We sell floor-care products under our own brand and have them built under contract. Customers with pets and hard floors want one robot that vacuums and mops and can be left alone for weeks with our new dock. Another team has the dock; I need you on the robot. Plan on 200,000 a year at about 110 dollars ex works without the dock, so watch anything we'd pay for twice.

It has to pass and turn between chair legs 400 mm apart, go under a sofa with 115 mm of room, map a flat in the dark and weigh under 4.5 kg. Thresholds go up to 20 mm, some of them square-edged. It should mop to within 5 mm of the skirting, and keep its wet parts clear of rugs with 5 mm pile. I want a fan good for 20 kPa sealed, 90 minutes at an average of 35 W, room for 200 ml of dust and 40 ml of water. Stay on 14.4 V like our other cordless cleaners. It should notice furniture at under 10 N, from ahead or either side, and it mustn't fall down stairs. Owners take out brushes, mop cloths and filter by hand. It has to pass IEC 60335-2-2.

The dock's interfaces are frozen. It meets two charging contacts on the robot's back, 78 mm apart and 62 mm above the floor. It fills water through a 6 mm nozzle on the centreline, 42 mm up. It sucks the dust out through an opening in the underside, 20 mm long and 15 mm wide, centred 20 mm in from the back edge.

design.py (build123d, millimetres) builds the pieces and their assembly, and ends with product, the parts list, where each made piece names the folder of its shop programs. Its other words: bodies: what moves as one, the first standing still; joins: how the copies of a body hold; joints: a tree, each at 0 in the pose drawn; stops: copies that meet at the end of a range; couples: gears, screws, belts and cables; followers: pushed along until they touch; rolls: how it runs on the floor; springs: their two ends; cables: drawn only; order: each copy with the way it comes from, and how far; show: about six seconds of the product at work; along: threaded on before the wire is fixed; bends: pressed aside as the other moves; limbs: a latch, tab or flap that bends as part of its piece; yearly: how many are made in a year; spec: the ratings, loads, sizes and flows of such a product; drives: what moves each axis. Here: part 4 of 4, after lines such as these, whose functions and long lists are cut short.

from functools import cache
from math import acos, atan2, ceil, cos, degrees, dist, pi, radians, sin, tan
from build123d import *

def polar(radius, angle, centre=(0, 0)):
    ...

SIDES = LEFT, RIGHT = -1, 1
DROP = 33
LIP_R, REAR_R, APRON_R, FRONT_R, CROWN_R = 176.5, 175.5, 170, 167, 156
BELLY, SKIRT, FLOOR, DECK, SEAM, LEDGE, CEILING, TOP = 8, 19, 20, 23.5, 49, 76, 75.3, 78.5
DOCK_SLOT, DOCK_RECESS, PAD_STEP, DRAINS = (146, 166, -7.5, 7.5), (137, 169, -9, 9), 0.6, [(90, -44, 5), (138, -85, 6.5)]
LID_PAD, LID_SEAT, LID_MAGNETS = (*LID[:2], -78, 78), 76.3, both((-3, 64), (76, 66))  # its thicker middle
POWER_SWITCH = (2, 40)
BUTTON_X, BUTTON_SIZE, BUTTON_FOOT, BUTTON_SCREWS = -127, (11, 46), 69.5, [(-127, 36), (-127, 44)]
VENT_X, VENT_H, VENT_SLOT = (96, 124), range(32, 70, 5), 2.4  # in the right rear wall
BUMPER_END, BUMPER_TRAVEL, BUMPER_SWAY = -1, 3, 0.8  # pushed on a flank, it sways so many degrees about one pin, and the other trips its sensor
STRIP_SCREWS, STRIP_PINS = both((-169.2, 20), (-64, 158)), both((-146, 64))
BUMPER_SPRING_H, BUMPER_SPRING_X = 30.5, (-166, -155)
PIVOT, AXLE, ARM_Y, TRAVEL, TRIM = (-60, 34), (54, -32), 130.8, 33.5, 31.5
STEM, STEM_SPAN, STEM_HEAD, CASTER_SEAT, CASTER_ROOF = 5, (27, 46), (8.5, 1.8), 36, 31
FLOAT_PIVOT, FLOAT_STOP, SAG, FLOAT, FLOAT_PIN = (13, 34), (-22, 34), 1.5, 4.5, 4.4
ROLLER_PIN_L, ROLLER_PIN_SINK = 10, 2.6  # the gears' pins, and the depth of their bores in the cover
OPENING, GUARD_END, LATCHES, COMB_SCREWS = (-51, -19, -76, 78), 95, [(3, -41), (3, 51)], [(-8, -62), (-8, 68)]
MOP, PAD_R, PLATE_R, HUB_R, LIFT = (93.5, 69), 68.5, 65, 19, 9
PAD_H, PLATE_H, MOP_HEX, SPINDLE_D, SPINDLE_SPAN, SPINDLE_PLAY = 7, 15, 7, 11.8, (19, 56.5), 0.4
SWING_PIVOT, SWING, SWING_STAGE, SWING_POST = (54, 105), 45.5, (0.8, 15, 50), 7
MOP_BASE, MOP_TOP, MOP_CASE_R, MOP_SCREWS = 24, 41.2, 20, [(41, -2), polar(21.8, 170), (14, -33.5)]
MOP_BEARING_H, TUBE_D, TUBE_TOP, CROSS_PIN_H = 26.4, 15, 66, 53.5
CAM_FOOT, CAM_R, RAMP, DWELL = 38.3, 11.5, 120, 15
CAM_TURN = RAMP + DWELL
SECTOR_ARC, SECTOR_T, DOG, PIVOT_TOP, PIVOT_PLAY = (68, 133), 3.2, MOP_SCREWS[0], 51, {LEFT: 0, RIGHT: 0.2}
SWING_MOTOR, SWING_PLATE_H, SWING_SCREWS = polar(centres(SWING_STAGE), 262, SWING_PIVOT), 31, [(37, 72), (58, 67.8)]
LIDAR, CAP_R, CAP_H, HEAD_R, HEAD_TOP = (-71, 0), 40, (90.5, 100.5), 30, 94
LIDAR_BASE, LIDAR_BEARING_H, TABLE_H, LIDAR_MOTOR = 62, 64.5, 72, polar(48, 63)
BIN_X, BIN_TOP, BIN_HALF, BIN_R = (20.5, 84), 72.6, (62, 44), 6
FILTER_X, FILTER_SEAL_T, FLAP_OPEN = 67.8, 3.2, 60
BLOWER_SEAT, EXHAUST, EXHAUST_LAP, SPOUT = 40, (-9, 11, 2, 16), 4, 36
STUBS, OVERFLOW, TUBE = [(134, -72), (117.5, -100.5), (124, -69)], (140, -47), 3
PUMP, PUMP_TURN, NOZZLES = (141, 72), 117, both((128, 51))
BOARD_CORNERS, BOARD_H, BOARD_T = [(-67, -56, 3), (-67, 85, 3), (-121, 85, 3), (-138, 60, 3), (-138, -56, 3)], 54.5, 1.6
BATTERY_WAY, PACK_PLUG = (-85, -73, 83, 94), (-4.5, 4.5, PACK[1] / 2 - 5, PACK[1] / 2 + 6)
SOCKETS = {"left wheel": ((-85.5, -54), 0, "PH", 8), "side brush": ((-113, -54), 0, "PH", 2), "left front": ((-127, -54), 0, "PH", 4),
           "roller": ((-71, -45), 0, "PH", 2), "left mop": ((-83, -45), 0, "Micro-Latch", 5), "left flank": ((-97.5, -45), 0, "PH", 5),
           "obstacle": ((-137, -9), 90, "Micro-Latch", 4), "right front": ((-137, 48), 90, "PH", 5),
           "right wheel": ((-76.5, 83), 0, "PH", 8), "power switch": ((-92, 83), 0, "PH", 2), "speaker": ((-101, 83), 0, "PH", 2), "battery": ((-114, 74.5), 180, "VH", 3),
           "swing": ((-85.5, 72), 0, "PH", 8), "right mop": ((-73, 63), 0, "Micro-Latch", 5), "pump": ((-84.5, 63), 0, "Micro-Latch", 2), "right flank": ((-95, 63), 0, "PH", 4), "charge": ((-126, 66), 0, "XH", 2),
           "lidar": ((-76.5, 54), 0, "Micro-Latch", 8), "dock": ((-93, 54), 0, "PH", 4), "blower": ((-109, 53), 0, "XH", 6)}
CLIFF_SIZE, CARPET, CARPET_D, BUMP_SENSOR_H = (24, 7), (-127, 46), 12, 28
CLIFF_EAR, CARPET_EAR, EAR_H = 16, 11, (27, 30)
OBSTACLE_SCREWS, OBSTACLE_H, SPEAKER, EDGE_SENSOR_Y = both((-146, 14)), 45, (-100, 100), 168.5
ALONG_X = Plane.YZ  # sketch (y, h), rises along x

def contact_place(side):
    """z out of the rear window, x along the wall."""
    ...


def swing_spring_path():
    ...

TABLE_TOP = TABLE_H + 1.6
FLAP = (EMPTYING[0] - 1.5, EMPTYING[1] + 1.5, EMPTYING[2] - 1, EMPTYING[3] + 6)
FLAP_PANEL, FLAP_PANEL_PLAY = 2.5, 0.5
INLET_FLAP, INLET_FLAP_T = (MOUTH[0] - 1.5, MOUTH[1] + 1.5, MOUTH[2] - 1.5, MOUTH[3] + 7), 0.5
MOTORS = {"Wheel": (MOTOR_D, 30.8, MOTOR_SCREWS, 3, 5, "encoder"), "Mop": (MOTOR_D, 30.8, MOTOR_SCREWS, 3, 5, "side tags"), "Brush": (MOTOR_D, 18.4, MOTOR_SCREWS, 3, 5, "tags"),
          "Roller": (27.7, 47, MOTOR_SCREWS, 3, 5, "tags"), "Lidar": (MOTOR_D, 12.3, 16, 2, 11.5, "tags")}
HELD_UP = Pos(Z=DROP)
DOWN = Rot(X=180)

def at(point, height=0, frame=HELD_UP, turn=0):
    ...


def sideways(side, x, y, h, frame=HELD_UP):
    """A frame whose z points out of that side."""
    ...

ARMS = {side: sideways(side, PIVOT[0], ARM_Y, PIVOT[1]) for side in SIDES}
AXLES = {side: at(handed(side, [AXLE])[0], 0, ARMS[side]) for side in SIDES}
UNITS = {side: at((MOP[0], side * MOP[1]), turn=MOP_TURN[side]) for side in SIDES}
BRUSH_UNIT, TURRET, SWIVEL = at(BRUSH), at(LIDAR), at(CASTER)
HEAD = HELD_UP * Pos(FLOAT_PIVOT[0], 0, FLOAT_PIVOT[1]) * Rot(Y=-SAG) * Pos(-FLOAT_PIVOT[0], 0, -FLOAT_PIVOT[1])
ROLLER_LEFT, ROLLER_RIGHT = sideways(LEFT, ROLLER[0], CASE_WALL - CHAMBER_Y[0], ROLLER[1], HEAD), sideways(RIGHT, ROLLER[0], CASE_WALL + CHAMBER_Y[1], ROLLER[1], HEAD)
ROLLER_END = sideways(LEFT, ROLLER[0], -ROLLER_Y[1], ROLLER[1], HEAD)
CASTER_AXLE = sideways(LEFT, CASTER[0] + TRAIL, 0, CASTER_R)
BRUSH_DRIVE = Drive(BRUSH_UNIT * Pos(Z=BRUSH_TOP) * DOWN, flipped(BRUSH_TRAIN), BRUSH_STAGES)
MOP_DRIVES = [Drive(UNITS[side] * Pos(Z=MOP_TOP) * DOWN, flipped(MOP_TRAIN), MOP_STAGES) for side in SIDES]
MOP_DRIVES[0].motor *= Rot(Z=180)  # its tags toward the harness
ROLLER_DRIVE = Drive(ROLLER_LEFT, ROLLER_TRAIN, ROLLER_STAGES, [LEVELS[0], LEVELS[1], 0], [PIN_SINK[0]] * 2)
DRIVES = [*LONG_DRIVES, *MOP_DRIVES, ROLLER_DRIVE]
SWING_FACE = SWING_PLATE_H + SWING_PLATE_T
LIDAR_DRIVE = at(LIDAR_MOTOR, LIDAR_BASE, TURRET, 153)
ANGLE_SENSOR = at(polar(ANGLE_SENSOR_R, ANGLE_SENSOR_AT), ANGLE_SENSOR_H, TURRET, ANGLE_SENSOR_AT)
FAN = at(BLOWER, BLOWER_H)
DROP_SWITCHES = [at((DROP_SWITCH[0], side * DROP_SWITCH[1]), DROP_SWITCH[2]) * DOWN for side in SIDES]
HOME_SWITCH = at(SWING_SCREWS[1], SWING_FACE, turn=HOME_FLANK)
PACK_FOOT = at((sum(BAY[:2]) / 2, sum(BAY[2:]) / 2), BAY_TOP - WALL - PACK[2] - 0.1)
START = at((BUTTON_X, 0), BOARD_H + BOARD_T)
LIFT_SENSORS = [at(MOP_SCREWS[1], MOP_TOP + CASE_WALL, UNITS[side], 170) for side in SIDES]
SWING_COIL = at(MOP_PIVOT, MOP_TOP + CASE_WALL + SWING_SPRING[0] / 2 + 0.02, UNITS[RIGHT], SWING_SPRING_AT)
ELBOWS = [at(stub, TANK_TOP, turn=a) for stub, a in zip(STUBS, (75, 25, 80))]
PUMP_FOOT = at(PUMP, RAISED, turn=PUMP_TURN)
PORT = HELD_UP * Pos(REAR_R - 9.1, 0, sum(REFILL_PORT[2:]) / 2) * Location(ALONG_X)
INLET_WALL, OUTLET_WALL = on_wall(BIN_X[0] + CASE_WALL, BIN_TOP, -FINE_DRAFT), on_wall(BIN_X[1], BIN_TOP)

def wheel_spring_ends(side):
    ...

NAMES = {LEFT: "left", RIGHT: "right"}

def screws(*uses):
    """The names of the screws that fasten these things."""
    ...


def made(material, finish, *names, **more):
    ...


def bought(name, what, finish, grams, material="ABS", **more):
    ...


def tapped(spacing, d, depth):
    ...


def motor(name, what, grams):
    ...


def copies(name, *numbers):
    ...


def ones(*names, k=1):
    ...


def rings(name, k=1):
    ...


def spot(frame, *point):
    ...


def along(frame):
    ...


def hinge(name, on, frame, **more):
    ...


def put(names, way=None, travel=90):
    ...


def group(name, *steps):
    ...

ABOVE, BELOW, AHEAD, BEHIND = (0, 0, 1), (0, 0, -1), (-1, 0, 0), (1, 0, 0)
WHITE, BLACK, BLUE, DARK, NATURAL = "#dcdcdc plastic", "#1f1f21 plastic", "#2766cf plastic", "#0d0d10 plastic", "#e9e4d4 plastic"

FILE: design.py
SIDE_NUMBERS = [(side, k, NAMES[side], NAMES[side].capitalize()) for side, k in zip(SIDES, (1, 2))]
bodies, joins, joints, couples, drives, stops, springs, followers, bends, order = {"frame": ["Chassis-1"]}, [], [], [], [], [], [], [], [], []


def join(how, *pairs):
    joins.extend([a, b, how] for a, b in pairs)


def gear_train(name, carrier, k, rotor, gears, output, pins, *walls):
    """Bodies, hinges and meshes from the motor of DRIVES[k - 1] to the joint of this name."""
    drive = DRIVES[k - 1]
    shafts = [f"{name} motor", *[f"{name} gear {i + 1}" for i in range(len(gears))], name]
    toothed = [f"Pinion-{k}", *gears, output]
    bodies.update({shafts[0]: [rotor, toothed[0]], **{shaft: [gear] for shaft, gear in zip(shafts[1:], gears)}})
    joints.extend(hinge(shaft, carrier, place) for shaft, place in zip(shafts[:-1], [drive.pinion, *drive.gears]))
    for i in reversed(range(len(drive.stages))):
        couples.append({"follows": shafts[i], "drive": shafts[i + 1], "ratio": -drive.stages[i][2] / drive.stages[i][1], "between": toothed[i:i + 2]})
    join("press", (toothed[0], rotor), *[(pin, wall) for pin in pins for wall in walls])


def motor_steps(k, can, rotor, way):
    back = [-v for v in way]
    return [put([can, rotor], back, 50), put(screws(f"motor {k}"), way, 40), put(f"Pinion-{k}", way, 40)]


# Drive wheels
for side, k, name, Name in SIDE_NUMBERS:
    out, inward, arm, wheel = (0, side, 0), (0, -side, 0), f"{name} suspension", f"{name} wheel"
    pins, bushes, gears = copies("Gear pin", 3 * k - 2, 3 * k - 1, 3 * k), copies("Bush", 2 * k - 1, 2 * k), ones("First gear", "Second gear", "Third gear", k=k)
    bodies[arm] = [*ones(f"{Name} arm", f"{Name} arm cover"), f"Wheel motor-{k}", *pins, *bushes, *screws(f"{name} arm cover", f"motor {k}")]
    bodies[wheel] = ones("Wheel", "Tyre", "Axle", "Axle gear", k=k)
    joints += [hinge(arm, "frame", ARMS[side], axis=[0, -1, 0], range=[0, TRAVEL]), hinge(wheel, arm, AXLES[side])]
    gear_train(wheel, arm, k, f"Wheel rotor-{k}", gears, f"Axle gear-{k}", pins, *ones(f"{Name} arm", f"{Name} arm cover"))
    join("press", *[(bush, f"{Name} arm-1") for bush in bushes], (f"Axle-{k}", f"Wheel-{k}"), (f"Axle gear-{k}", f"Axle-{k}"))
    join("overmould", (f"Tyre-{k}", f"Wheel-{k}"))
    join("glue", (f"Wheel buffer-{k}", f"{Name} hood-1"))
    bends += [[f"Wheel buffer-{k}", piece] for piece in ones(f"{Name} arm", f"{Name} arm cover")]
    stops += [{"joint": arm, "at": end, "between": ones(f"{Name} arm", f"{Name} hood")} for end in (0, TRAVEL)]
    peg, anchor = (spot(HELD_UP, *end) for end in wheel_spring_ends(side))
    springs.append({"copy": f"Wheel spring-{k}", "from": [arm, peg], "to": ["frame", anchor]})
    drives.append({"joint": wheel, "by": ones("Wheel motor", "Wheel rotor", k=k), "rated": 0.28, "peak": 0.7, "speed": 490})
    order += [group(wheel, put(f"Wheel-{k}"), put(f"Tyre-{k}", out, 40), put(f"Axle-{k}", out, 50)),
              group(arm, put(f"{Name} arm-1"), put(bushes[0], inward, 30), put(bushes[1], out, 30), *motor_steps(k, f"Wheel motor-{k}", f"Wheel rotor-{k}", out), put(pins, out, 30),
                    *[put(gear, out, 30) for gear in gears], put(f"@{wheel}", inward, 70), put(f"Axle gear-{k}", out, 30), put(f"{Name} arm cover-1", out, 30), put(screws(f"{name} arm cover"), out, 30)),
              group(f"{name} hood", put(f"{Name} hood-1"), put(f"Wheel buffer-{k}", BELOW, 50), put(ones("Microswitch", "Switch lever", k=k), BELOW, 50), put(screws(f"{name} drop switch"), BELOW, 50))]

# Caster
bodies |= {"caster": ones("Caster cowl", "Caster stem", "Caster axle"), "caster wheel": ["Caster wheel-1"]}
joints += [hinge("caster", "frame", SWIVEL * Pos(Z=CASTER_SEAT)), hinge("caster wheel", "caster", CASTER_AXLE)]
join("press", ("Caster stem-1", "Caster cowl-1"), ("Caster axle-1", "Caster cowl-1"))
order.append(group("caster", put("Caster cowl-1"), put("Caster wheel-1", BELOW, 30), put("Caster axle-1", (0, 1, 0), 40)))

# Side brush
pins, gears = copies("Gear pin", 7, 8, 9), ones("First gear", "Second gear", "Third gear", k=3)
bodies["side brush"] = ones("Brush gear", "Brush shaft", "Side brush", "Long tuft", "Short tuft")
joints.append(hinge("side brush", "frame", BRUSH_DRIVE.gears[3]))
gear_train("side brush", "frame", 3, "Brush rotor-1", gears, "Brush gear-1", pins, *ones("Brush case", "Brush cover"))
join("press", ("Bush-5", "Brush case-1"), ("Bush-6", "Brush case-1"), ("Brush gear-1", "Brush shaft-1"), ("Long tuft-1", "Side brush-1"), ("Short tuft-1", "Side brush-1"))
join("snap", ones("Side brush", "Brush shaft"))
drives.append({"joint": "side brush", "by": ones("Brush motor", "Brush rotor"), "rated": 0.04, "peak": 0.14, "speed": 1200})
order += [group("brush motor", put("Brush cover-1"), *motor_steps(3, "Brush motor-1", "Brush rotor-1", BELOW)),
          group("brush drive", put("Brush case-1"), put("Bush-5", BELOW, 20), put("Bush-6", ABOVE, 30), put("Brush shaft-1", BELOW, 30), put("Brush gear-1", ABOVE, 30), put(pins, ABOVE, 30),
                *[put(gear, ABOVE, 30) for gear in gears[::-1]], put("@brush motor", ABOVE, 30), put(screws("brush cover"), ABOVE, 40)),
          group("side brush", put("Side brush-1"), put("Long tuft-1", BELOW, 20), put("Short tuft-1", BELOW, 20))]

# Roller
pins, out, under = copies("Short gear pin", 1, 2), (0, -1, 0), along(HEAD * DOWN)
bodies["roller float"] = [*ones("Roller housing", "Guard", "Guard lip", "Comb", "Roller case", "Roller cover", "Roller end plate", "Roller motor", "Drive bearing outer", "Idle bearing inner", "Roller cap", "Inlet seal"), *pins,
                          *screws("comb", "roller case", "end plate", "roller cover", "motor 6")]
bodies["roller"] = [*ones("Roller gear", "Drive bearing inner", "Roller core", "Roller sleeve", "Idle bearing outer"), *copies("Bristle row", 1, 2)]
joints += [hinge("roller float", "frame", sideways(RIGHT, FLOAT_PIVOT[0], 0, FLOAT_PIVOT[1]), range=[0, SAG + FLOAT]), hinge("roller", "roller float", ROLLER_LEFT)]
gear_train("roller", "roller float", 6, "Roller rotor-1", ["First gear-6", "Idler-1"], "Roller gear-1", pins, *ones("Roller case", "Roller cover"))
stops += [{"joint": "roller float", "at": end, "between": ones("Roller end plate", stop)} for end, stop in ((0, "Chassis"), (SAG + FLOAT, "Right hood"))]
join("press", ("Drive bearing outer-1", "Roller case-1"), ("Roller gear-1", "Drive bearing inner-1"), ("Idle bearing outer-1", "Roller core-1"), ("Roller cap-1", "Idle bearing inner-1"), ("Roller sleeve-1", "Roller core-1"))
join("glue", ("Bristle row-1", "Roller sleeve-1"), ("Bristle row-2", "Roller sleeve-1"), ("Inlet seal-1", "Roller housing-1"), ("Guard lip-1", "Guard-1"))
bends.append(ones("Inlet seal", "Bin"))
join("snap", ("Guard-1", "Roller housing-1"))
drives.append({"joint": "roller", "by": ones("Roller motor", "Roller rotor"), "rated": 0.075, "peak": 0.13, "speed": 7200})
order += [group("roller drive", put("Roller case-1"), *motor_steps(6, "Roller motor-1", "Roller rotor-1", out), put(rings("Drive"), out, 20), put("Roller gear-1", out, 20), put(pins, out, 20),
                put("First gear-6", out, 20), put("Idler-1", out, 20), put("Roller cover-1", out, 20), put(screws("roller cover"), out, 30)),
          group("roller unit", put("Roller housing-1"), put("Comb-1", under, 40), put(screws("comb"), under, 30), put("@roller drive", out, 60), put(screws("roller case"), out, 30),
                put("Roller end plate-1", (0, 1, 0), 30), put(screws("end plate"), (0, 1, 0), 30), put("Inlet seal-1", BEHIND, 20)),
          group("guard", put("Guard-1"), put("Guard lip-1", under, 20)),
          group("roller", put("Roller core-1"), put("Roller sleeve-1", out, 170), *[put(f"Bristle row-{k}", along(ROLLER_END * Rot(Z=a) * Rot(Y=90)), 30) for k, a in ((1, 112), (2, 292))],
                put(rings("Idle"), (0, 1, 0), 20), put("Roller cap-1", (0, 1, 0), 20))]

# Mops
for side, k, name, Name in SIDE_NUMBERS:
    carrier, mop, lift, cam = "mop yield" if side == RIGHT else "frame", f"{name} mop", f"{name} mop lift", f"{name} lift cam"
    pins, gears = copies("Gear pin", 8 + 2 * k, 9 + 2 * k), ones("First gear", "Second gear", k=3 + k)
    if side == RIGHT:
        bodies[carrier] = [*ones("Mop case", "Mop cover", "Mop motor", "Mop bearing outer", "Top bearing outer", "Drag ring", "Lift sensor", k=k), *pins, *screws("right mop cover", "motor 5")]
        bodies["mop swing"] = ["Swing sector-1"]
        joints += [hinge("mop swing", "frame", at(SWING_PIVOT, MOP_BASE + SECTOR_T / 2), range=[0, SWING]),
                   hinge(carrier, "mop swing", at(SWING_PIVOT, MOP_BASE + 12), range=[-SWING, 0], after={"mop swing": SWING})]
        stops += [{"joint": carrier, "at": end, "between": [f"Mop case-{k}", "Swing sector-1"]} for end in (-SWING, 0)]
        stops.append({"joint": "mop swing", "at": 0, "between": [f"Mop case-{k}", "Chassis-1"]})
    bodies[mop] = ones("Mop gear", "Mop bearing inner", "Top bearing inner", "Tube cap", "Mop spring", k=k)
    bodies[lift] = [*ones("Spindle", "Cross pin", "Mop magnet", "Mop hub", "Mop plate", "Hook tape", "Pad backing", "Mop pile", k=k), *screws(f"{name} plate", f"{name} keeper")]
    bodies[cam] = [f"{Name} cam-1"]
    joints += [hinge(mop, carrier, UNITS[side] * Pos(Z=MOP_BEARING_H + 2) * DOWN), hinge(cam, mop, UNITS[side] * Pos(Z=CAM_FOOT + 2), range=sorted([0, side * CAM_TURN]), holds_by=[f"Drag ring-{k}", f"{Name} cam-1"]),
               hinge(lift, mop, UNITS[side] * Pos(Z=CAM_FOOT), type="slide", range=[-LIFT, 0])]
    gear_train(mop, carrier, 3 + k, f"Mop rotor-{k}", gears, f"Mop gear-{k}", pins, *ones("Mop case", "Mop cover", k=k))
    followers.append({"joint": lift, "between": [f"Cross pin-{k}", f"{Name} cam-1"], "toward": -1})
    springs.append({"copy": f"Mop spring-{k}", "from": [lift, spot(UNITS[side], 0, 0, SPINDLE_SPAN[1])], "to": [mop, spot(UNITS[side], 0, 0, TUBE_TOP)]})
    join("press", *[ones(a, b, k=k) for a, b in (("Mop bearing outer", "Mop case"), ("Mop gear", "Mop bearing inner"), ("Tube cap", "Mop gear"), ("Top bearing inner", "Tube cap"), ("Top bearing outer", "Mop cover"), ("Cross pin", "Spindle"))])
    join("glue", ones("Mop magnet", "Spindle", k=k))
    join("magnet", (screws(f"{name} keeper")[0], f"Mop magnet-{k}"))
    join("sew", ones("Mop pile", "Pad backing", k=k))
    join("glue", ones("Hook tape", "Mop plate", k=k), ones("Pad backing", "Hook tape", k=k))  # the cloth's loops peel off the hooks by hand
    by = ones("Mop motor", "Mop rotor", k=k)
    drives.append({"joint": mop, "by": by, "rated": 0.22, "peak": 0.45, "speed": 1080})
    stops += [{"joint": cam, "at": end, "between": [f"{Name} cam-1", f"Cross pin-{k}"]} for end in (0, side * CAM_TURN)]
    order += [group(f"{name} spindle", put(f"Spindle-{k}"), put(f"Mop magnet-{k}", BELOW, 30), put(f"Cross pin-{k}", along(UNITS[side] * Rot(Y=90)), 30)),
              group(f"{name} mop motor", put(f"Mop cover-{k}"), *motor_steps(3 + k, *by, BELOW)),
              group(f"{name} mop unit", put(f"Mop case-{k}"), put(rings("Mop", k), ABOVE, 30), put(f"Mop gear-{k}", ABOVE, 30), put(pins, ABOVE, 50), *[put(gear, ABOVE, 50) for gear in gears[::-1]],
                    put(f"{Name} cam-1", ABOVE, 40), put(f"Drag ring-{k}", ABOVE, 40), put(f"@{name} spindle", ABOVE, 60), put(f"Mop spring-{k}", ABOVE, 20), put(f"Tube cap-{k}", ABOVE, 20),
                    put(rings("Top", k), ABOVE, 20), put(f"@{name} mop motor", ABOVE, 50), put(f"Lift sensor-{k}", ABOVE, 40), put(screws(f"{name} mop cover"), ABOVE, 40)),
              group(f"{name} disc", put(f"Mop hub-{k}"), put(screws(f"{name} keeper"), ABOVE, 20), put(f"Mop plate-{k}", ABOVE, 40), put(screws(f"{name} plate"), ABOVE, 30), put(f"Hook tape-{k}", BELOW, 20), put(f"Pad backing-{k}", BELOW, 20), put(f"Mop pile-{k}", BELOW, 20))]
bodies["swing pinion"] = ones("Swing shaft", "Swing pinion")
joints.append(hinge("swing pinion", "frame", at(SWING_MOTOR, SWING_FACE)))
couples.append({"follows": "swing pinion", "drive": "mop swing", "ratio": -SWING_STAGE[2] / SWING_STAGE[1], "between": ["Swing pinion-1", "Swing sector-1"]})
path = swing_spring_path()
springs.append({"copy": "Swing spring-1", "from": ["mop yield", spot(SWING_COIL, *path[0] @ 0)], "to": ["frame", spot(SWING_COIL, *path[-1] @ 1)]})  # its long leg bears on a tower of the chassis
join("glue", ones("Swing pinion", "Swing shaft"))
drives.append({"joint": "mop swing", "by": ones("Swing motor", "Swing shaft"), "rated": 0.25, "peak": 0.6, "speed": 50})
order.append(group("swing drive", put("Swing plate-1"), put(ones("Swing motor", "Swing shaft"), ABOVE, 20), put(screws("swing motor"), BELOW, 20), put("Swing pinion-1", BELOW, 20)))

# Lidar and blower
bodies |= {"lidar": [*ones("Turntable", "Lidar head", "Ranger", "Lidar bearing inner"), "Lidar coil-2", *screws("ranger", "lidar head")], "lidar motor": ones("Lidar rotor", "Pulley"), "blower": ["Impeller-1"]}
joints += [hinge("lidar", "frame", TURRET * Pos(Z=LIDAR_BEARING_H + 3)), hinge("lidar motor", "frame", LIDAR_DRIVE), hinge("blower", "frame", FAN * Pos(Z=22))]
couples.append({"follows": "lidar motor", "drive": "lidar", "between": ones("Pulley", "Turntable"), "belt": "Lidar belt-1"})
join("press", ones("Lidar bearing outer", "Lidar base"), ones("Turntable", "Lidar bearing inner"), ones("Pulley", "Lidar rotor"))
join("glue", ("Lidar coil-1", "Lidar base-1"), ("Lidar coil-2", "Turntable-1"))
drives += [{"joint": "lidar", "by": ones("Lidar motor", "Lidar rotor"), "rated": 0.004, "peak": 0.012, "speed": 1800}, {"joint": "blower", "by": ones("Blower", "Impeller"), "rated": 0.006, "peak": 0.014, "speed": 450000}]
order += [group("lidar head", put("Turntable-1"), put("Lidar coil-2", BELOW, 20), put("Ranger-1", ABOVE, 20), put(screws("ranger"), ABOVE, 30), put("Lidar head-1", ABOVE, 30), put(screws("lidar head"), BELOW, 20)),
          group("lidar", put("Lidar base-1"), put("Lidar coil-1", ABOVE, 20), put(rings("Lidar"), ABOVE, 20), put(ones("Lidar motor", "Lidar rotor"), BELOW, 20), put(screws("lidar motor"), ABOVE, 20),
                put("Pulley-1", ABOVE, 20), put("Angle sensor-1", ABOVE, 20), put(screws("angle sensor"), ABOVE, 20), put("@lidar head", ABOVE, 30), {"put": ["Lidar belt-1"], "in_place": "wound"})]  # the endless belt is stretched over both pulleys

# Bumper
bodies["bumper"] = [*ones("Bumper", "Bumper strip", "Front window", "Flank window"), *copies("Bumper spring", 1, 2), *screws("strip")]
SWAYED = round((STRIP_PINS[1][1] + 2) * sin(radians(BUMPER_SWAY)), 2)
joints.append(hinge("bumper", "frame", HELD_UP * Pos(STRIP_PINS[0][0], 0, DECK) * Location(ALONG_X), type="turn-slide", about=list(ABOVE),
                    range={"slide": [0, BUMPER_TRAVEL], "turn": [-BUMPER_SWAY, BUMPER_SWAY]}, after={"bumper.slide": SWAYED}))
stops += [{"joint": "bumper.slide", "at": end, "between": ones("Bumper strip", "Chassis")} for end in (0, BUMPER_TRAVEL)]
springs += [{"copy": f"Bumper spring-{k + 1}", "from": ["bumper", spot(HELD_UP, BUMPER_SPRING_X[0], y, BUMPER_SPRING_H)], "to": ["frame", spot(HELD_UP, BUMPER_SPRING_X[1], y, BUMPER_SPRING_H)]} for k, (_, y) in enumerate(STRIP_SCREWS[:2])]
join("glue", ones("Front window", "Bumper"), ones("Flank window", "Bumper"))
join("press", *[(spring, "Bumper-1") for spring in copies("Bumper spring", 1, 2)])
order.append(group("bumper", put("Bumper-1"), put("Front window-1", BEHIND, 30), put("Flank window-1", (0, -1, 0), 30), put(copies("Bumper spring", 1, 2), BEHIND, 20)))

# Switches: the hanging arms and the parked mop hold theirs pressed, and the button bends down onto its own
SWITCHES = [("left drop switch", DROP_SWITCHES[0], "Left arm-1"), ("right drop switch", DROP_SWITCHES[1], "Right arm-1"), ("home switch", HOME_SWITCH, "Mop case-2")]
for k, (name, place, presser) in enumerate(SWITCHES, 1):
    bodies[name] = [f"Switch lever-{k}"]
    joints.append(hinge(name, "frame", place * Pos(-8, 0, 3.75) * Rot(Y=-90), type="slide", range=[0, 0.8]))
    followers.append({"joint": name, "between": [f"Switch lever-{k}", presser], "toward": 1})
bodies["start switch"] = ["Start plunger-1"]
joints.append(hinge("start switch", "frame", START * Pos(Z=2.5), type="slide", range=[-0.5, 0]))
followers.append({"joint": "start switch", "between": ["Start plunger-1", "start key"], "toward": 1})
limbs = [{"name": "start key", "of": "Button-1", "box": [[BUTTON_X - 8, -28, BOARD_H], [BUTTON_X + 8, 28, TOP + 1]], "at": spot(HELD_UP, BUTTON_X, 28, BUTTON_FOOT + 0.6), "axis": [1, 0, 0], "range": [0, 1.8]}]
# The bin's flaps bend just under their bonded strips
for name, piece, wall, (y0, y1, h0, h1), thick in (("inlet flap", "Inlet flap-1", INLET_WALL, INLET_FLAP, INLET_FLAP_T), ("emptying flap", "Flap-1", OUTLET_WALL, FLAP, 1)):
    limbs.append({"name": name, "of": piece, "box": [[y0 - 1, h0 - 1, -1 - FLAP_PANEL], [y1 + 1, h1 - 4, 2]], "at": spot(wall, (y0 + y1) / 2, h1 - 4, thick), "axis": [0, -1, 0], "range": [0, FLAP_OPEN]})

# Covers, air and water, electrics
MAGNETS = range(1, len(LID_MAGNETS) + 1)
join("glue", ones("Rear window", "Top cover"), ones("Refill port", "Top cover"), ones("Refill valve", "Refill port"), *[(f"Cover magnet-{k}", "Top cover-1") for k in MAGNETS], *[(f"Lid magnet-{k}", "Lid-1") for k in MAGNETS],
     ones("Flap", "Bin"), ones("Inlet flap", "Bin"), ones("Outlet seal", "Air duct"), ones("Blower seat", "Air duct"), ones("Exhaust foam", "Blower"), ones("Speaker", "Chassis"))
join("glue", ones("Bin seal", "Bin lid"), ones("Filter seal", "Filter"), ones("Duct seal", "Chassis"), *[(f"Charging contact-{k}", "Rear window-1") for k in (1, 2)])
join("press", *[(f"Elbow-{k + 1}", "Tank-1") for k in range(len(STUBS))])
join("press", ones("Battery plug", "Battery"))  # it latches, and is undone under the bottom cover
join("snap", ones("Bin lid", "Bin"))
join("magnet", *[ones("Lid magnet", "Cover magnet", k=k) for k in MAGNETS])
join("rests", ones("Bin", "Chassis"))
join("weld", ones("Tank", "Tank floor"))
join("solder", ones("Start switch", "Main board"))
order += [
    group("tank", put("Tank floor-1"), put("Tank-1", ABOVE, 20), put(copies("Elbow", 1, 2, 3), ABOVE, 20)),
    group("air duct", put("Air duct-1"), put("Outlet seal-1", AHEAD, 20)),
    group("board", put("Main board-1"), put(ones("Start switch", "Start plunger"), ABOVE, 20)),
    group("filter", put("Filter-1"), put("Filter seal-1", BEHIND, 20)),
    group("bin lid", put("Bin lid-1"), put("Bin seal-1", BELOW, 30)),
    group("bin", put("Bin-1"), put("Flap-1", BEHIND, 20), {"put": ["Inlet flap-1"], "path": [[3, 0, 0], [0, 0, 60]]}, put("@filter", ABOVE, 60), put("@bin lid", ABOVE, 20)),
    group("battery", put("Battery-1"), put("Battery plug-1", (0, 1, 0), 20)),
    group("lid", put("Lid-1"), put(copies("Lid magnet", *MAGNETS), BELOW, 10)),
    group("rear window", put("Rear window-1"), *[put(f"Charging contact-{k}", contact_place(side).z_axis.direction, 20) for k, side in enumerate(SIDES, 1)]),
    group("refill port", put("Refill port-1"), put("Refill valve-1", AHEAD, 20)),
    group("top", put("Top cover-1"), {"put": ["@rear window"], "path": [[-5, 0, 0], [0, 0, -70]]}, put(copies("Cover magnet", *MAGNETS), ABOVE, 10), put(ones("Button", "Power switch", "Dock sensor"), BELOW, 70),
          put(screws("button", "power switch", "dock sensor"), BELOW, 70), put("@refill port", AHEAD, 20), put("@lidar", BELOW), put("Turret cap-1", ABOVE, 30), put(screws("turret"), BELOW, 70)),
    put("Chassis-1"), put([*copies("Cliff sensor", 1, 2, 3, 4, 5), *ones("Carpet sensor", "Speaker"), *copies("Bump sensor", 1, 2)], ABOVE, 50), put(screws("floor sensors", "bump sensors"), ABOVE, 50),
    put("@caster", BELOW, 30), put("Caster stem-1", ABOVE, 40),
    put("@roller unit", ABOVE), put("@left suspension", ABOVE, 120), put("@right suspension", ABOVE, 120),
    put("@left hood", ABOVE, 60), put("@right hood", ABOVE, 60), put(ones("Wall sensor", "Edge sensor"), ABOVE, 50), put(screws("left hood", "right hood", "wall sensors"), ABOVE, 50), put(copies("Wheel spring", 1, 2), ABOVE, 30),
    put("@brush drive", ABOVE), put(screws("brush drive"), BELOW, 40),
    put("@left mop unit", ABOVE), put("Swing sector-1", ABOVE, 60), put("@right mop unit", ABOVE), put("Swing spring-1", ABOVE, 50), put(copies("Pivot washer", 1, 2), ABOVE, 40), put(screws("mop pivots"), ABOVE, 60),
    put("@swing drive", ABOVE, 60), put(ones("Microswitch", "Switch lever", k=3), ABOVE, 60), put(screws("swing plate"), ABOVE, 60),
    put("Duct seal-1", ABOVE, 60), put("@air duct", ABOVE, 60), put(screws("duct"), ABOVE, 60), put("Blower seat-1", ABOVE, 50), put(ones("Blower", "Impeller"), ABOVE, 50), put(screws("blower"), ABOVE, 50), put("Exhaust foam-1", ABOVE, 50),
    put("@tank", ABOVE, 60), put("Pump-1", ABOVE, 60), put(screws("tank", "pump"), ABOVE, 60),
    put("Obstacle sensor-1", ABOVE, 40), put(screws("obstacle sensor"), ABOVE, 40), put("@board", ABOVE, 40), put(screws("board"), ABOVE, 40),
    put("Bridge-1", ABOVE, 40), put(screws("bridge"), ABOVE, 40),
    put("@top", ABOVE, 70), put(screws("top cover"), BELOW, 70), put("@battery", BELOW, 60), put("Bottom cover-1", BELOW, 60), put(screws("bottom cover"), BELOW, 40),
    put("@bumper", AHEAD, 190), put("Bumper strip-1", BELOW, 70), put(screws("strip"), BELOW, 40),
    {"put": ["@roller"], "path": [[0, 6.5, 0], [80 * v for v in under]]}, put("@guard", under, 60), put("@side brush", BELOW, 40), put("@left disc", BELOW, 60), put("@right disc", BELOW, 60),
    put("@bin", ABOVE, 70), put("@lid", ABOVE, 20)]

# Harness and tubes. Rails on the main board:
#   VBAT 14.4 V, 7 A, from the pack through a 10 A fuse. The rear contacts (20 V) charge it through a charger chip, 1.25 A to 16.8 V, which runs from the dock alone; the pack's thermistor is read.
#   5 V, 2 A, by a step-down converter that the power switch or the dock enables: lidar motor, pump and speaker.  3.3 V, 0.2 A, from it: motor controller, gyro, encoders and small sensors.
#   Switched 5 V, which the controller sheds when the pack runs low: range finder, obstacle sensor, and 3.3 V, 1 A, for the navigation computer and the radio.
#   A half bridge on it drives the lidar's fixed coil at 160 kHz through a series capacitor, and the range finder rectifies what the turning coil picks up.
# Seven 3.6 A bridges drive both wheels (limited to 0.85 A each, which spares the gears), side brush (0.65 A), roller (2 A), both mops (1.1 A each) and swing (0.17 A), each on the socket of its name,
# with its encoder or switch. The currents of side brush, roller and mops are read, and a stalled one is stopped. MOSFETs switch the pump and the lidar's motor, whose speed the angle sensor holds.
# The blower (4.2 A on doubled pins) has its own driver and takes VBAT, speed and tacho leads; a pull-down holds it stopped. The edge sensor is on the left flank's socket, and the dock sensor has its own.
# A press on the start button while anything turns makes the controller switch off the bridges, blower, pump and lidar motor until the next press.
# The wheel-drop, cliff and bump inputs make it switch the bridges off, and so does the power switch.
# Every lead and hose that goes to the top cover has a service loop, and is plugged with the cover held 130 above its seat.
def cable(d, *way, pin=0, finish="black rubber"):
    """A point is (x, y, height), after its body's name if it moves; a socket's name stands for the rise through its plug, so far from its middle."""
    if way[0] in SOCKETS:
        place, turn, series, _ = SOCKETS[way[0]]
        way = [(*polar(pin, turn, place), BOARD_H + BOARD_T + rise_by) for rise_by in (0, 10 if series == "XH" else 8)] + list(way[1:])
    points = [Vector(spot(HELD_UP, *point[-3:])) for point in way]
    legs = [(b - a).normalized() for a, b in zip(points, points[1:])]
    headings = [(a + b).normalized() for a, b in zip([legs[0], *legs], [*legs, legs[-1]])]
    return {"d": d, "finish": finish, "through": [[point[0] if len(point) == 4 else "frame", list(place), list(heading)] for point, place, heading in zip(way, points, headings)]}


def on(frame, *point):
    return tuple((HELD_UP.inverse() * frame * Pos(*point)).position)


def tags(frame, name, body="frame"):
    """A motor's solder tags."""
    d, length, *_, tail = MOTORS[name]
    return [(body, *on(frame, *((d / 2 + 1.2, way * 2.2, 2.5 - length) if tail == "side tags" else (0, way * (d / 2 - 3.7), -length - 0.7)))) for way in (1, -1)]


def pair(socket, first_pin, *way, ends):
    """A red and a black core, side by side, from two pins to two terminals."""
    beside = lambda point, by: (*point[:-3], point[-3] + by, point[-2] + by, point[-1])
    return [cable(1, socket, *[beside(point, 0.55 * k) for point in way], end, pin=first_pin + 1 + k, finish=f"{colour} rubber") for k, end, colour in zip((-1, 1), ends, ("red", "black"))]


def water(*way):
    return cable(TUBE, *way, finish="clear silicone")


PUMP_PORTS = [on(PUMP_FOOT, *q, 39) for q in ((-5, 0), (0, 4), (5, 0))]
BLOWER_WAY = [(-101, 57, 71.5), (-90, 62.5, 72), (-70, 68, 72), (20, 68, 66), (56, 67, 66), (79, 52.5, 66), (100, 46, 66), (116, 26, 69), (124, 8, 70)]
LIDAR_LOOP = [(-68, 59, 68), (-48, 61.5, 67), (-35, 56, 65), (-26, 45, 62), (-24.5, 20, 61), (-24.5, -10, 61), (-32, -21, 60.6), (-48, -17, 60.6)]
cables = [
    cable(3.5, *[(*polar(reach, 90, SOCKETS["battery"][0]), BOARD_H + BOARD_T + 4.5) for reach in (12, 16)], (-110, 99, 59.5), (-100, 102, 55), (-87, 99, 45), (-80, 92, 33), (-79.5, 89.5, 24), (-82, 89, 17), on(PACK_FOOT, 0, PACK_PLUG[3], 5)),
    *[cable(1.5, "blower", *[(x, y, h + 1.5 * k) for x, y, h in BLOWER_WAY], pin=5 * k, finish=f"{colour} rubber") for k, colour in ((-1, "red"), (0, "black"), (1, "white"))],
    cable(2, "charge", (-121, 67, 72), (-110, 67, 73), (-60, 66.5, 71), (20, 66, 70), (56, 66, 70), (79, 52, 70), (104, 46, 70), (128, 22, 67), (143, 16, 68.5), (153, 24, 68), (162.4, 37.2, 68.2), pin=-1.25),
    cable(2, "charge", (-119, 64.5, 72), (-108, 64, 73), (-60, 64, 71), (20, 63.8, 68), (56, 64.5, 68), (79, 50, 68.5), (104, 44, 68.5), (140, 27, 66), (155.5, 0, 67), (155, -28, 67), (162.4, -37.2, 68.2), pin=1.25),
    cable(2, "dock", (-88, 58, 70), (-60, 64, 68), (20, 64, 65.5), (56, 65.5, 63.5), (79, 50, 64), (104, 44, 64), (120, 38, 65), (144, 28, 65), (156, 0, 64), (153, -22, 64), (158, -28, 62), (163, -20, 60), (163.5, -9, 60)),
    *pair("pump", -1, (-78, 67, 68), (-58, 71, 65), (20, 69, 62), (56, 67, 61.5), (79, 52.5, 61.5), (104, 46.5, 60), (124, 57, 52), ends=[(134, 67.2, 42), (134, 67.2, 46)]),
    *pair("power switch", -1, (-87, 79, 70), (-50, 68, 73), (-20, 49, 70), (-11, 30, 64), (-10, 0, 62), (-2, -8, 62), (6, 0, 62), (6, 18, 63), (2, 28, 68.5), ends=[(POWER_SWITCH[0] + x, 33, 69.5) for x in (-1.5, 1.5)]),
    *pair("speaker", -1, (-101, 88, 68.5), (-102, 93, 62), (-104, 96, 44), ends=[(SPEAKER[0] - 4, SPEAKER[1] + reach, DECK + 8) for reach in (-3, 3)]),
    cable(2, "obstacle", (-142, -9, 69.5), (-147, -9, 65), (-151, -9, 60)),
    *pair("side brush", -1, (-115, -62, 70), (-121, -76, 72.6), (-124, -89, 72.8), ends=tags(BRUSH_DRIVE.motor, "Brush")),
    *pair("roller", -1, (-64, -46, 69), (-46, -42, 66), (-26, -31, 62), ("roller float", -12, -29, 60), ("roller float", -5, -29, 52), ends=tags(ROLLER_DRIVE.motor, "Roller", "roller float")),
    # lidar: motor, coil and its data link, angle sensor
    *pair("lidar", -7, *LIDAR_LOOP, (-56, 0, 60.6), (-56, 20, 60.6), (-58.5, 30, 59), (-58.5, 32, 50), (-54, 39, 46.5), ends=tags(LIDAR_DRIVE, "Lidar")),
    *pair("lidar", -3, *LIDAR_LOOP, (-65, -4, 59.8), (*LIDAR, LIDAR_BASE), ends=[on(TURRET, 3 * way, 0, LIDAR_BASE + 4.5) for way in (-1, 1)]),
    cable(1, "lidar", *LIDAR_LOOP, (-65, -3, 60), (-71, 1.2, LIDAR_BASE), on(TURRET, 0, 3, LIDAR_BASE + 4.5), pin=1, finish="white rubber"),
    cable(1.5, "lidar", *LIDAR_LOOP, (-59, 0, 60.6), (-69, 25, 60), (-76, 43, 60.3), (-77.5, 48.5, 64), (-77, 45, 68.3), on(ANGLE_SENSOR, 3, 0, 0.8), pin=5),
    *[cable(1, *[("lidar", *on(TURRET, reach * way, 0, h)) for reach, h in ((3, TABLE_H - 2.5), (1.5, TABLE_H), (1.5, TABLE_TOP))]) for way in (1, -1)],
    # wheels: a loop to each motor's encoder board, and a lead to its drop switch
    *[lead for side, socket in zip(SIDES, ("left wheel", "right wheel")) for start, arm in [(SOCKETS[socket][0][1], f"{NAMES[side]} suspension")] for lead in (
        cable(2.5, socket, (-70, start + side * 4, 70), (-52, side * 89, 68), (-46, side * 95, 58), (arm, -54, side * 96, 50), (arm, PIVOT[0] + 2, side * 96, PIVOT[1] + 11)),
        cable(1.5, socket, (-75, start + side * 8, 69), (-72, side * 104, 67), (-58, side * 114, 65), (-43.5, side * 119.5, 65)))],
    # mops: the right one's leads cross over its pivot
    *pair("left mop", -4, (-78, -52, 69), (-50, -68, 70), (10, -72, 72), (32, -81, 72), (44, -87.5, 71.3), ends=tags(MOP_DRIVES[0].motor, "Mop")),
    cable(1.5, "left mop", (-76, -50, 67), (-50, -63, 70), (0, -66, 72), (24, -67, 70), (56, -66, 66), (79, -52, 62), (102, -48, 58), on(LIFT_SENSORS[0], -5, 0, 8), pin=2),
    *pair("right mop", -4, (-66, 70, 67), (-30, 84, 66), (32, 92, 66), (46, 93, 69), ("mop yield", 62, 95, 71.3), ends=tags(MOP_DRIVES[1].motor, "Mop", "mop yield")),
    cable(1.5, "right mop", (-66, 71, 65), (-30, 86, 64), (32, 94, 62), (47, 96, 58), ("mop yield", 58, 101, 56), ("mop yield", 78, 90, 55), ("mop yield", 102, 86, 55), ("mop yield", 112, 67, 56), ("mop yield", *on(LIFT_SENSORS[1], -5, 0, 8)), pin=2),
    cable(2, "swing", (-78, 75, 68), (-50, 78, 66), (20, 79, 61), (33, 79, 60.5), (SWING_MOTOR[0] - 6, SWING_MOTOR[1], SWING_FACE + 26.2)),
    cable(1.5, "swing", (-78, 74, 66), (-50, 75, 63), (20, 73, 60), (36, 71, 59), (54, 69.5, 52), on(HOME_SWITCH, -5, 0, 6.5)),
    # sensors
    cable(1.5, "left front", (-132, -58, 68), (-141, -62, 60), (-139, -64, 42), (-137.5, -64, BUMP_SENSOR_H + 6), pin=2),
    cable(1.5, "left front", (-134, -55, 68), (-143, -56, 60), (-144, -52, 40), (-145, -51, DECK + 6.5), pin=-2),
    cable(1.5, "right front", (-140, 54, 68.5), (-144.5, 58, 60), (-141, 63, 42), (-137.5, 64, BUMP_SENSOR_H + 6), pin=3),
    cable(1.5, "right front", (-141, 49, 68.5), (-145, 51, 60), (-145, 51, DECK + 6.5)),
    cable(1.5, "right front", (-140, 44.5, 68), (-144, 43, 58), (-140, 44, 42), (-131, 46, 35), (-129, 46, EAR_H[1]), pin=-3),
    cable(1.5, "left flank", (-90, -50, 71), (-50, -74, 72), (14, -88, 72), (42, -95, 62), (54, -110, 50), (66, -136, 42), (66, -150, 36), (66, -151.5, DECK + 6.5)),
    cable(1.2, (54, -156, DECK + 6.5), (50, -157, 43), (36, -158, 50), (-12, -157, 50), (-23, -157, 42), (-24, -157, DECK + 6.5)),

    cable(1.5, "left flank", (-87, -50, 71), (-50, -77, 72), (14, -91, 72), (41, -97, 64), (48.3, -104, 59), (48.6, -120, 56), (48.6, -147, 54), (44, -154.5, 52), (24, -155.5, 46), (4, -156, 43), pin=4),
    cable(1.5, "right flank", (-88, 68, 69), (-50, 84, 69), (30, 97, 69), (47, 99, 66), (50, 112, 66), (49.5, 146, 65), (48, 154, 62), (36, 157, 57), (-16, 156.2, 54)),
    cable(1.2, (-36, 156.2, 46), (-36, 156.2, DECK + 6.5)),
    # water: refill valve to tank, vent and overflow, tank to pump, and pump to both nozzles
    water(on(PORT, -8, 0, -2.3), (163, -20, 43), (155, -34, 45), (140, -41, 47), (122, -42, 49), (111, -46, 58), (113, -50, 68), (124, -49, 71.8), (134, -52, 72.4), (136.6, -60, 72.4), on(ELBOWS[0], 7, 0, 2.4)),
    water(on(ELBOWS[2], 7, 0, 2.4), (127, -56, 70), (134, -50, 60), (139.5, -47, 44), (*OVERFLOW, DECK + 8), (*OVERFLOW, DECK + 2)),
    water(on(ELBOWS[1], 7, 0, 2.4), (138, -87, 72.4), (146, -66, 72.4), (146, -46, 72.6), (152, -18, 72), (152, 20, 72), (144, 50, 73), (143, 63, 70), PUMP_PORTS[0]),
    water(PUMP_PORTS[1], (136, 68, 70), (131, 57, 69), (128, 52, 54), (*NOZZLES[1], DECK + 8), (*NOZZLES[1], DECK + 2)),
    water(PUMP_PORTS[2], (137, 75, 71), (122, 62, 73), (109, 36, 72.8), (104.5, 0, 70.5), (110, -33, 68), (123, -47, 58), (127.6, -50.6, 44), (*NOZZLES[0], DECK + 8), (*NOZZLES[0], DECK + 2)),
]

product = {
    "name": "Robot vacuum and mop",
    "yearly": 200000,
    "pieces": {
        **made("PC-ABS", WHITE, "Top cover", "Lid", "Bumper", "Bumper strip", "Turret cap"),
        **made("ABS", WHITE, "Refill port", "Mop hub"),
        **made("PC-ABS V0", BLACK, "Chassis", "Bottom cover"),  # they enclose the battery
        **made("ABS", "#b4b6ba plastic", "Button"),
        **made("ABS", BLACK, "Guard", "Roller core", "Roller cap", "Turntable", "Air duct"),
        **made("ABS", BLUE, "Mop plate"),
        **made("PC", "clear", "Bin", "Bin lid"),
        **made("PC", DARK, "Front window", "Flank window", "Rear window", "Lidar head"),
        **made("PP", NATURAL, "Tank", "Tank floor"),
        **made("PA6", BLACK, "Caster cowl"),
        **made("PA6", "#b9a77c plastic", "Second gear", "Axle gear", "Brush gear", "Idler", "Left cam", "Right cam", "Spindle"),
        **made("PA6-GF30", BLACK, "Left arm", "Right arm", "Left arm cover", "Right arm cover", "Left hood", "Right hood", "Wheel", "Bridge", "Brush case", "Brush cover",
               "Roller housing", "Roller end plate", "Roller case", "Roller cover", "Mop case", "Mop cover", "Lidar base"),
        **made("acetal (POM)", NATURAL, "First gear", "Third gear", "Roller gear", "Mop gear", "Tube cap", "Swing sector", "Pulley"),
        **made("acetal (POM)", BLACK, "Caster wheel", "Comb"),
        **made("acetal (POM)", BLUE, "Side brush"),
        **made("TPE", "#626365 rubber", "Tyre"),
        **made("TPE", "#2766cf rubber", "Roller sleeve"),
        **made("rubber EPDM", "black rubber", "Blower seat", "Flap", "Inlet flap", "Guard lip"),
        **made("foam", "#3a3a3c foam", "Inlet seal", "Outlet seal", "Bin seal", "Filter seal", "Duct seal", "Exhaust foam"),
        **made("fabric", "#2766cf fabric", "Pad backing"),
        **made("sintered bronze", "sintered bronze", "Pinion", "Swing pinion"),
        **made("brass C260", "nickel", "Charging contact"),
        **made("galvanised steel DX51D", "zinc steel", "Swing plate"),
        **made("stainless steel 304", "stainless steel", "Axle", "Brush shaft", "Caster stem", "Caster axle", "Cross pin"),
        **made("spring steel", "steel", "Wheel spring", "Bumper spring", "Mop spring", "Drag ring", "Swing spring"),
        **made("FR4", "green", "Main board"),
        **motor("Wheel", "DC motor 370, 12 V 3 W, 5100 rpm, with Hall encoder", 62),
        **motor("Mop", "DC motor 370, 12 V 5 W, 6000 rpm, with side terminals", 55),
        **motor("Brush", "DC motor 24 x 18 mm, 12 V 1.2 W, 7300 rpm", 30),
        **motor("Roller", "DC motor 28 x 47 mm, 12 V 11 W, 9100 rpm", 108),
        **motor("Lidar", "DC motor 300, 5 V 0.3 W, 2700 rpm", 22),
        **bought("Swing motor", "gear motor N20, 298:1, 12 V 0.6 W, 28 rpm, with encoder", "zinc steel", 12, "steel DC01", threads=tapped(9, 1.6, 3)),
        **bought("Swing shaft", "gear motor N20, 298:1, 12 V 0.6 W, 28 rpm, with encoder", "steel", 0.7, "steel C45"),
        **bought("Blower", "brushless suction motor 14.4 V 60 W, 75000 rpm, 20 kPa, with volute, driver and speed output", BLACK, 160),
        **bought("Impeller", "brushless suction motor 14.4 V 60 W, 75000 rpm, 20 kPa, with volute, driver and speed output", NATURAL, 10),
        **bought("Pump", "peristaltic pump 5 V 0.8 W, two outlets", NATURAL, 32),
        **bought("Elbow", "barbed tube elbow 3 mm", WHITE, 0.2, "PP"),
        **bought("Refill valve", "check valve 6 mm with elbow", WHITE, 1),
        **bought("Battery", "lithium-ion battery pack 4S2P 14.4 V 5200 mAh with protection board and thermistor", "#3f7fd0 plastic", 410, "PVC"),
        **bought("Battery plug", "latching plug, 3 poles 10 A", NATURAL, 0.8, "PA6"),
        **bought("Filter", "pleated filter F9, 47 x 46 x 12", WHITE, 9, "ABS"),
        **bought("Mop pile", "microfibre loop pile, 137 mm ring", "#d3d0ca fabric", 22, "fabric"),
        **bought("Hook tape", "self-adhesive moulded hook tape 0.7 mm, 128 mm ring with water holes", BLACK, 4, "PA6"),
        **bought("Long tuft", "nylon bristle tuft, 52 mm", "#2b2b2b plastic", 0.4, "PA6", flexible=True),
        **bought("Short tuft", "nylon bristle tuft, 45 mm", "#2b2b2b plastic", 0.3, "PA6", flexible=True),
        **bought("Bristle row", "nylon brush strip, 150 mm", "#47474a plastic", 2, "PA6", flexible=True),
        **bought("Ranger", "laser range finder module 5 V 1 W, with rectifier and regulator for a rotary coil", BLACK, 18),
        **bought("Lidar coil", "rotary power coil 10 uH with optical data link, 17 mm", "copper", 4, "copper"),
        **bought("Lidar belt", "round belt 1.5 mm", "black rubber", 0.4, "rubber NBR"),
        **bought("Obstacle sensor", "structured-light sensor module 5 V 0.8 W with dock receivers", BLACK, 22),
        **bought("Dock sensor", "infrared homing receiver module 3.3 V, two channels", BLACK, 3),
        **bought("Angle sensor", "slotted optical sensor 3.3 V, 2 mm slot", BLACK, 0.8),
        **bought("Wall sensor", "infrared wall sensor module 3.3 V", BLACK, 6),
        **bought("Edge sensor", "time-of-flight wall sensor module 3.3 V, 4 mm window", BLACK, 2),
        **bought("Cliff sensor", "infrared cliff sensor module 3.3 V", "#55585e plastic", 3, "PC"),
        **bought("Carpet sensor", "ultrasonic sensor 12 mm 3.3 V", "#77797c plastic", 5),
        **bought("Bump sensor", "slotted optical sensor 3.3 V", BLACK, 1.5),
        **bought("Lift sensor", "magnetoresistive sensor module 3.3 V, 0.9 mT", "green", 1),
        **bought("Microswitch", "microswitch with lever, 0.1 A", BLACK, 1.5),
        **bought("Switch lever", "microswitch with lever, 0.1 A", "#c0281e plastic", 0.1),
        **bought("Start switch", "tactile switch 6 x 6 x 5", BLACK, 0.25),
        **bought("Start plunger", "tactile switch 6 x 6 x 5", BLACK, 0.05),
        **bought("Power switch", "slide switch 30 V 0.5 A", "#c0281e plastic", 1.5),
        **bought("Speaker", "loudspeaker 28 mm 8 ohm 1 W", "zinc steel", 8, "steel DC01"),
        **bought("Wheel buffer", "self-adhesive rubber buffer 6 x 6, 55 Shore A", "black rubber", 0.2, "rubber EPDM"),
        **bought("Bush", "sintered bronze bush 6 x 9 x 6", "bronze", 1.4, "sintered bronze"),
        **bought("Pivot washer", "washer 3.2 x 12 x 0.8", "zinc steel", 0.65, "steel DC01"),
        **{f"{name} bearing {part}": {"bought": f"BEARING {number}"} for name, number in (("Lidar", 6805), ("Mop", 6802), ("Drive", 6801), ("Idle", 688), ("Top", 683)) for part in ("inner", "outer")},
        **{name: {"bought": what} for name, what in (("Gear pin", "ISO2338 2x16"), ("Short gear pin", f"ISO2338 2x{ROLLER_PIN_L}"), ("Mop magnet", "MAGNET 6x3"),
                                                     ("Cover magnet", "MAGNET 6x2"), ("Lid magnet", "MAGNET 6x1"), ("Motor screw", "ISO7045 M3x5"), ("Lidar motor screw", "ISO7045 M2x4"), ("Swing motor screw", "ISO7045 M1.6x3"))},
        **{name: {"bought": f"TAPPING 2.6x{length}", "finish": "blackened steel"} for name, length in (("Short screw", 7), ("Screw", 8), ("Long screw", 10), ("Turret screw", 12))},
    },
    "cables": cables,
    "bodies": bodies, "joins": joins, "joints": joints, "stops": stops, "couples": couples, "followers": followers, "springs": springs, "drives": drives, "limbs": limbs, "bends": bends, "order": order,
    "rolls": {"along": list(AHEAD), "wheels": [["left wheel", "Tyre-1"], ["right wheel", "Tyre-2"]]},
    "show": [{"move": {"roll": 150, "side brush": 540, "roller": 900, "lidar": 540, "blower": 1800, "inlet flap": FLAP_OPEN}, "seconds": 1.5, "steady": True},
             {"move": {"left suspension": TRIM, "right suspension": TRIM, "roller float": SAG, "left mop": -CAM_TURN, "right mop": CAM_TURN, "left lift cam": -CAM_TURN, "right lift cam": CAM_TURN, "lidar": 900}, "seconds": 1.2},
             {"move": {"roll": 350, "mop swing": SWING, "left mop": -720, "right mop": 720, "side brush": 1440, "roller": 2400, "lidar": 1700, "blower": 4800}, "seconds": 2.1, "steady": True},
             {"move": {"roll": 400, "mop yield": -SWING / 2, "left mop": -900, "right mop": 900, "lidar": 1850}, "seconds": 0.4, "steady": True},
             {"move": {"bumper.slide": BUMPER_TRAVEL, "mop yield": 0, "roll": 403}, "seconds": 0.3}, {"move": {"bumper.slide": 0, "roll": 370, "mop swing": 0, "caster": 180, "lidar": 2100}, "seconds": 0.8}],
    "spec": {"size": [352, 353, CAP_H[1] + DROP], "grams": 4000, "volts": 14.4, "watts": 35,  # the rated mean; 75 W at full suction
             # from the roller's opening into the bin; from behind the filter through the blower and its collar; from there out by the vents; from the bin to the dock
             "flows": [{"of": "air", "in": spot(HEAD, OPENING[1] - 3, 3, BELLY - 1), "out": spot(HELD_UP, BIN_X[0] + 10, 3, 34), "open": {"inlet flap": FLAP_OPEN}, "bore": 5},
                       {"of": "air", "in": spot(HELD_UP, BIN_X[1] + 2, -12, 48), "out": spot(FAN, 5, SPOUT + 11, 9), "bore": 6},
                       {"of": "air", "in": spot(FAN, 5, SPOUT + 11, 9), "out": spot(HELD_UP, sum(VENT_X) / 2, (REAR_R**2 - (sum(VENT_X) / 2) ** 2) ** 0.5 - 2, VENT_H[4]), "bore": 1.5},
                       {"of": "air", "in": spot(HELD_UP, BIN_X[1] - 8, 25, 41), "out": spot(HELD_UP, sum(DOCK_SLOT[:2]) / 2, 0, FLOOR + 1), "open": {"emptying flap": FLAP_OPEN}, "bore": 12}]},
}
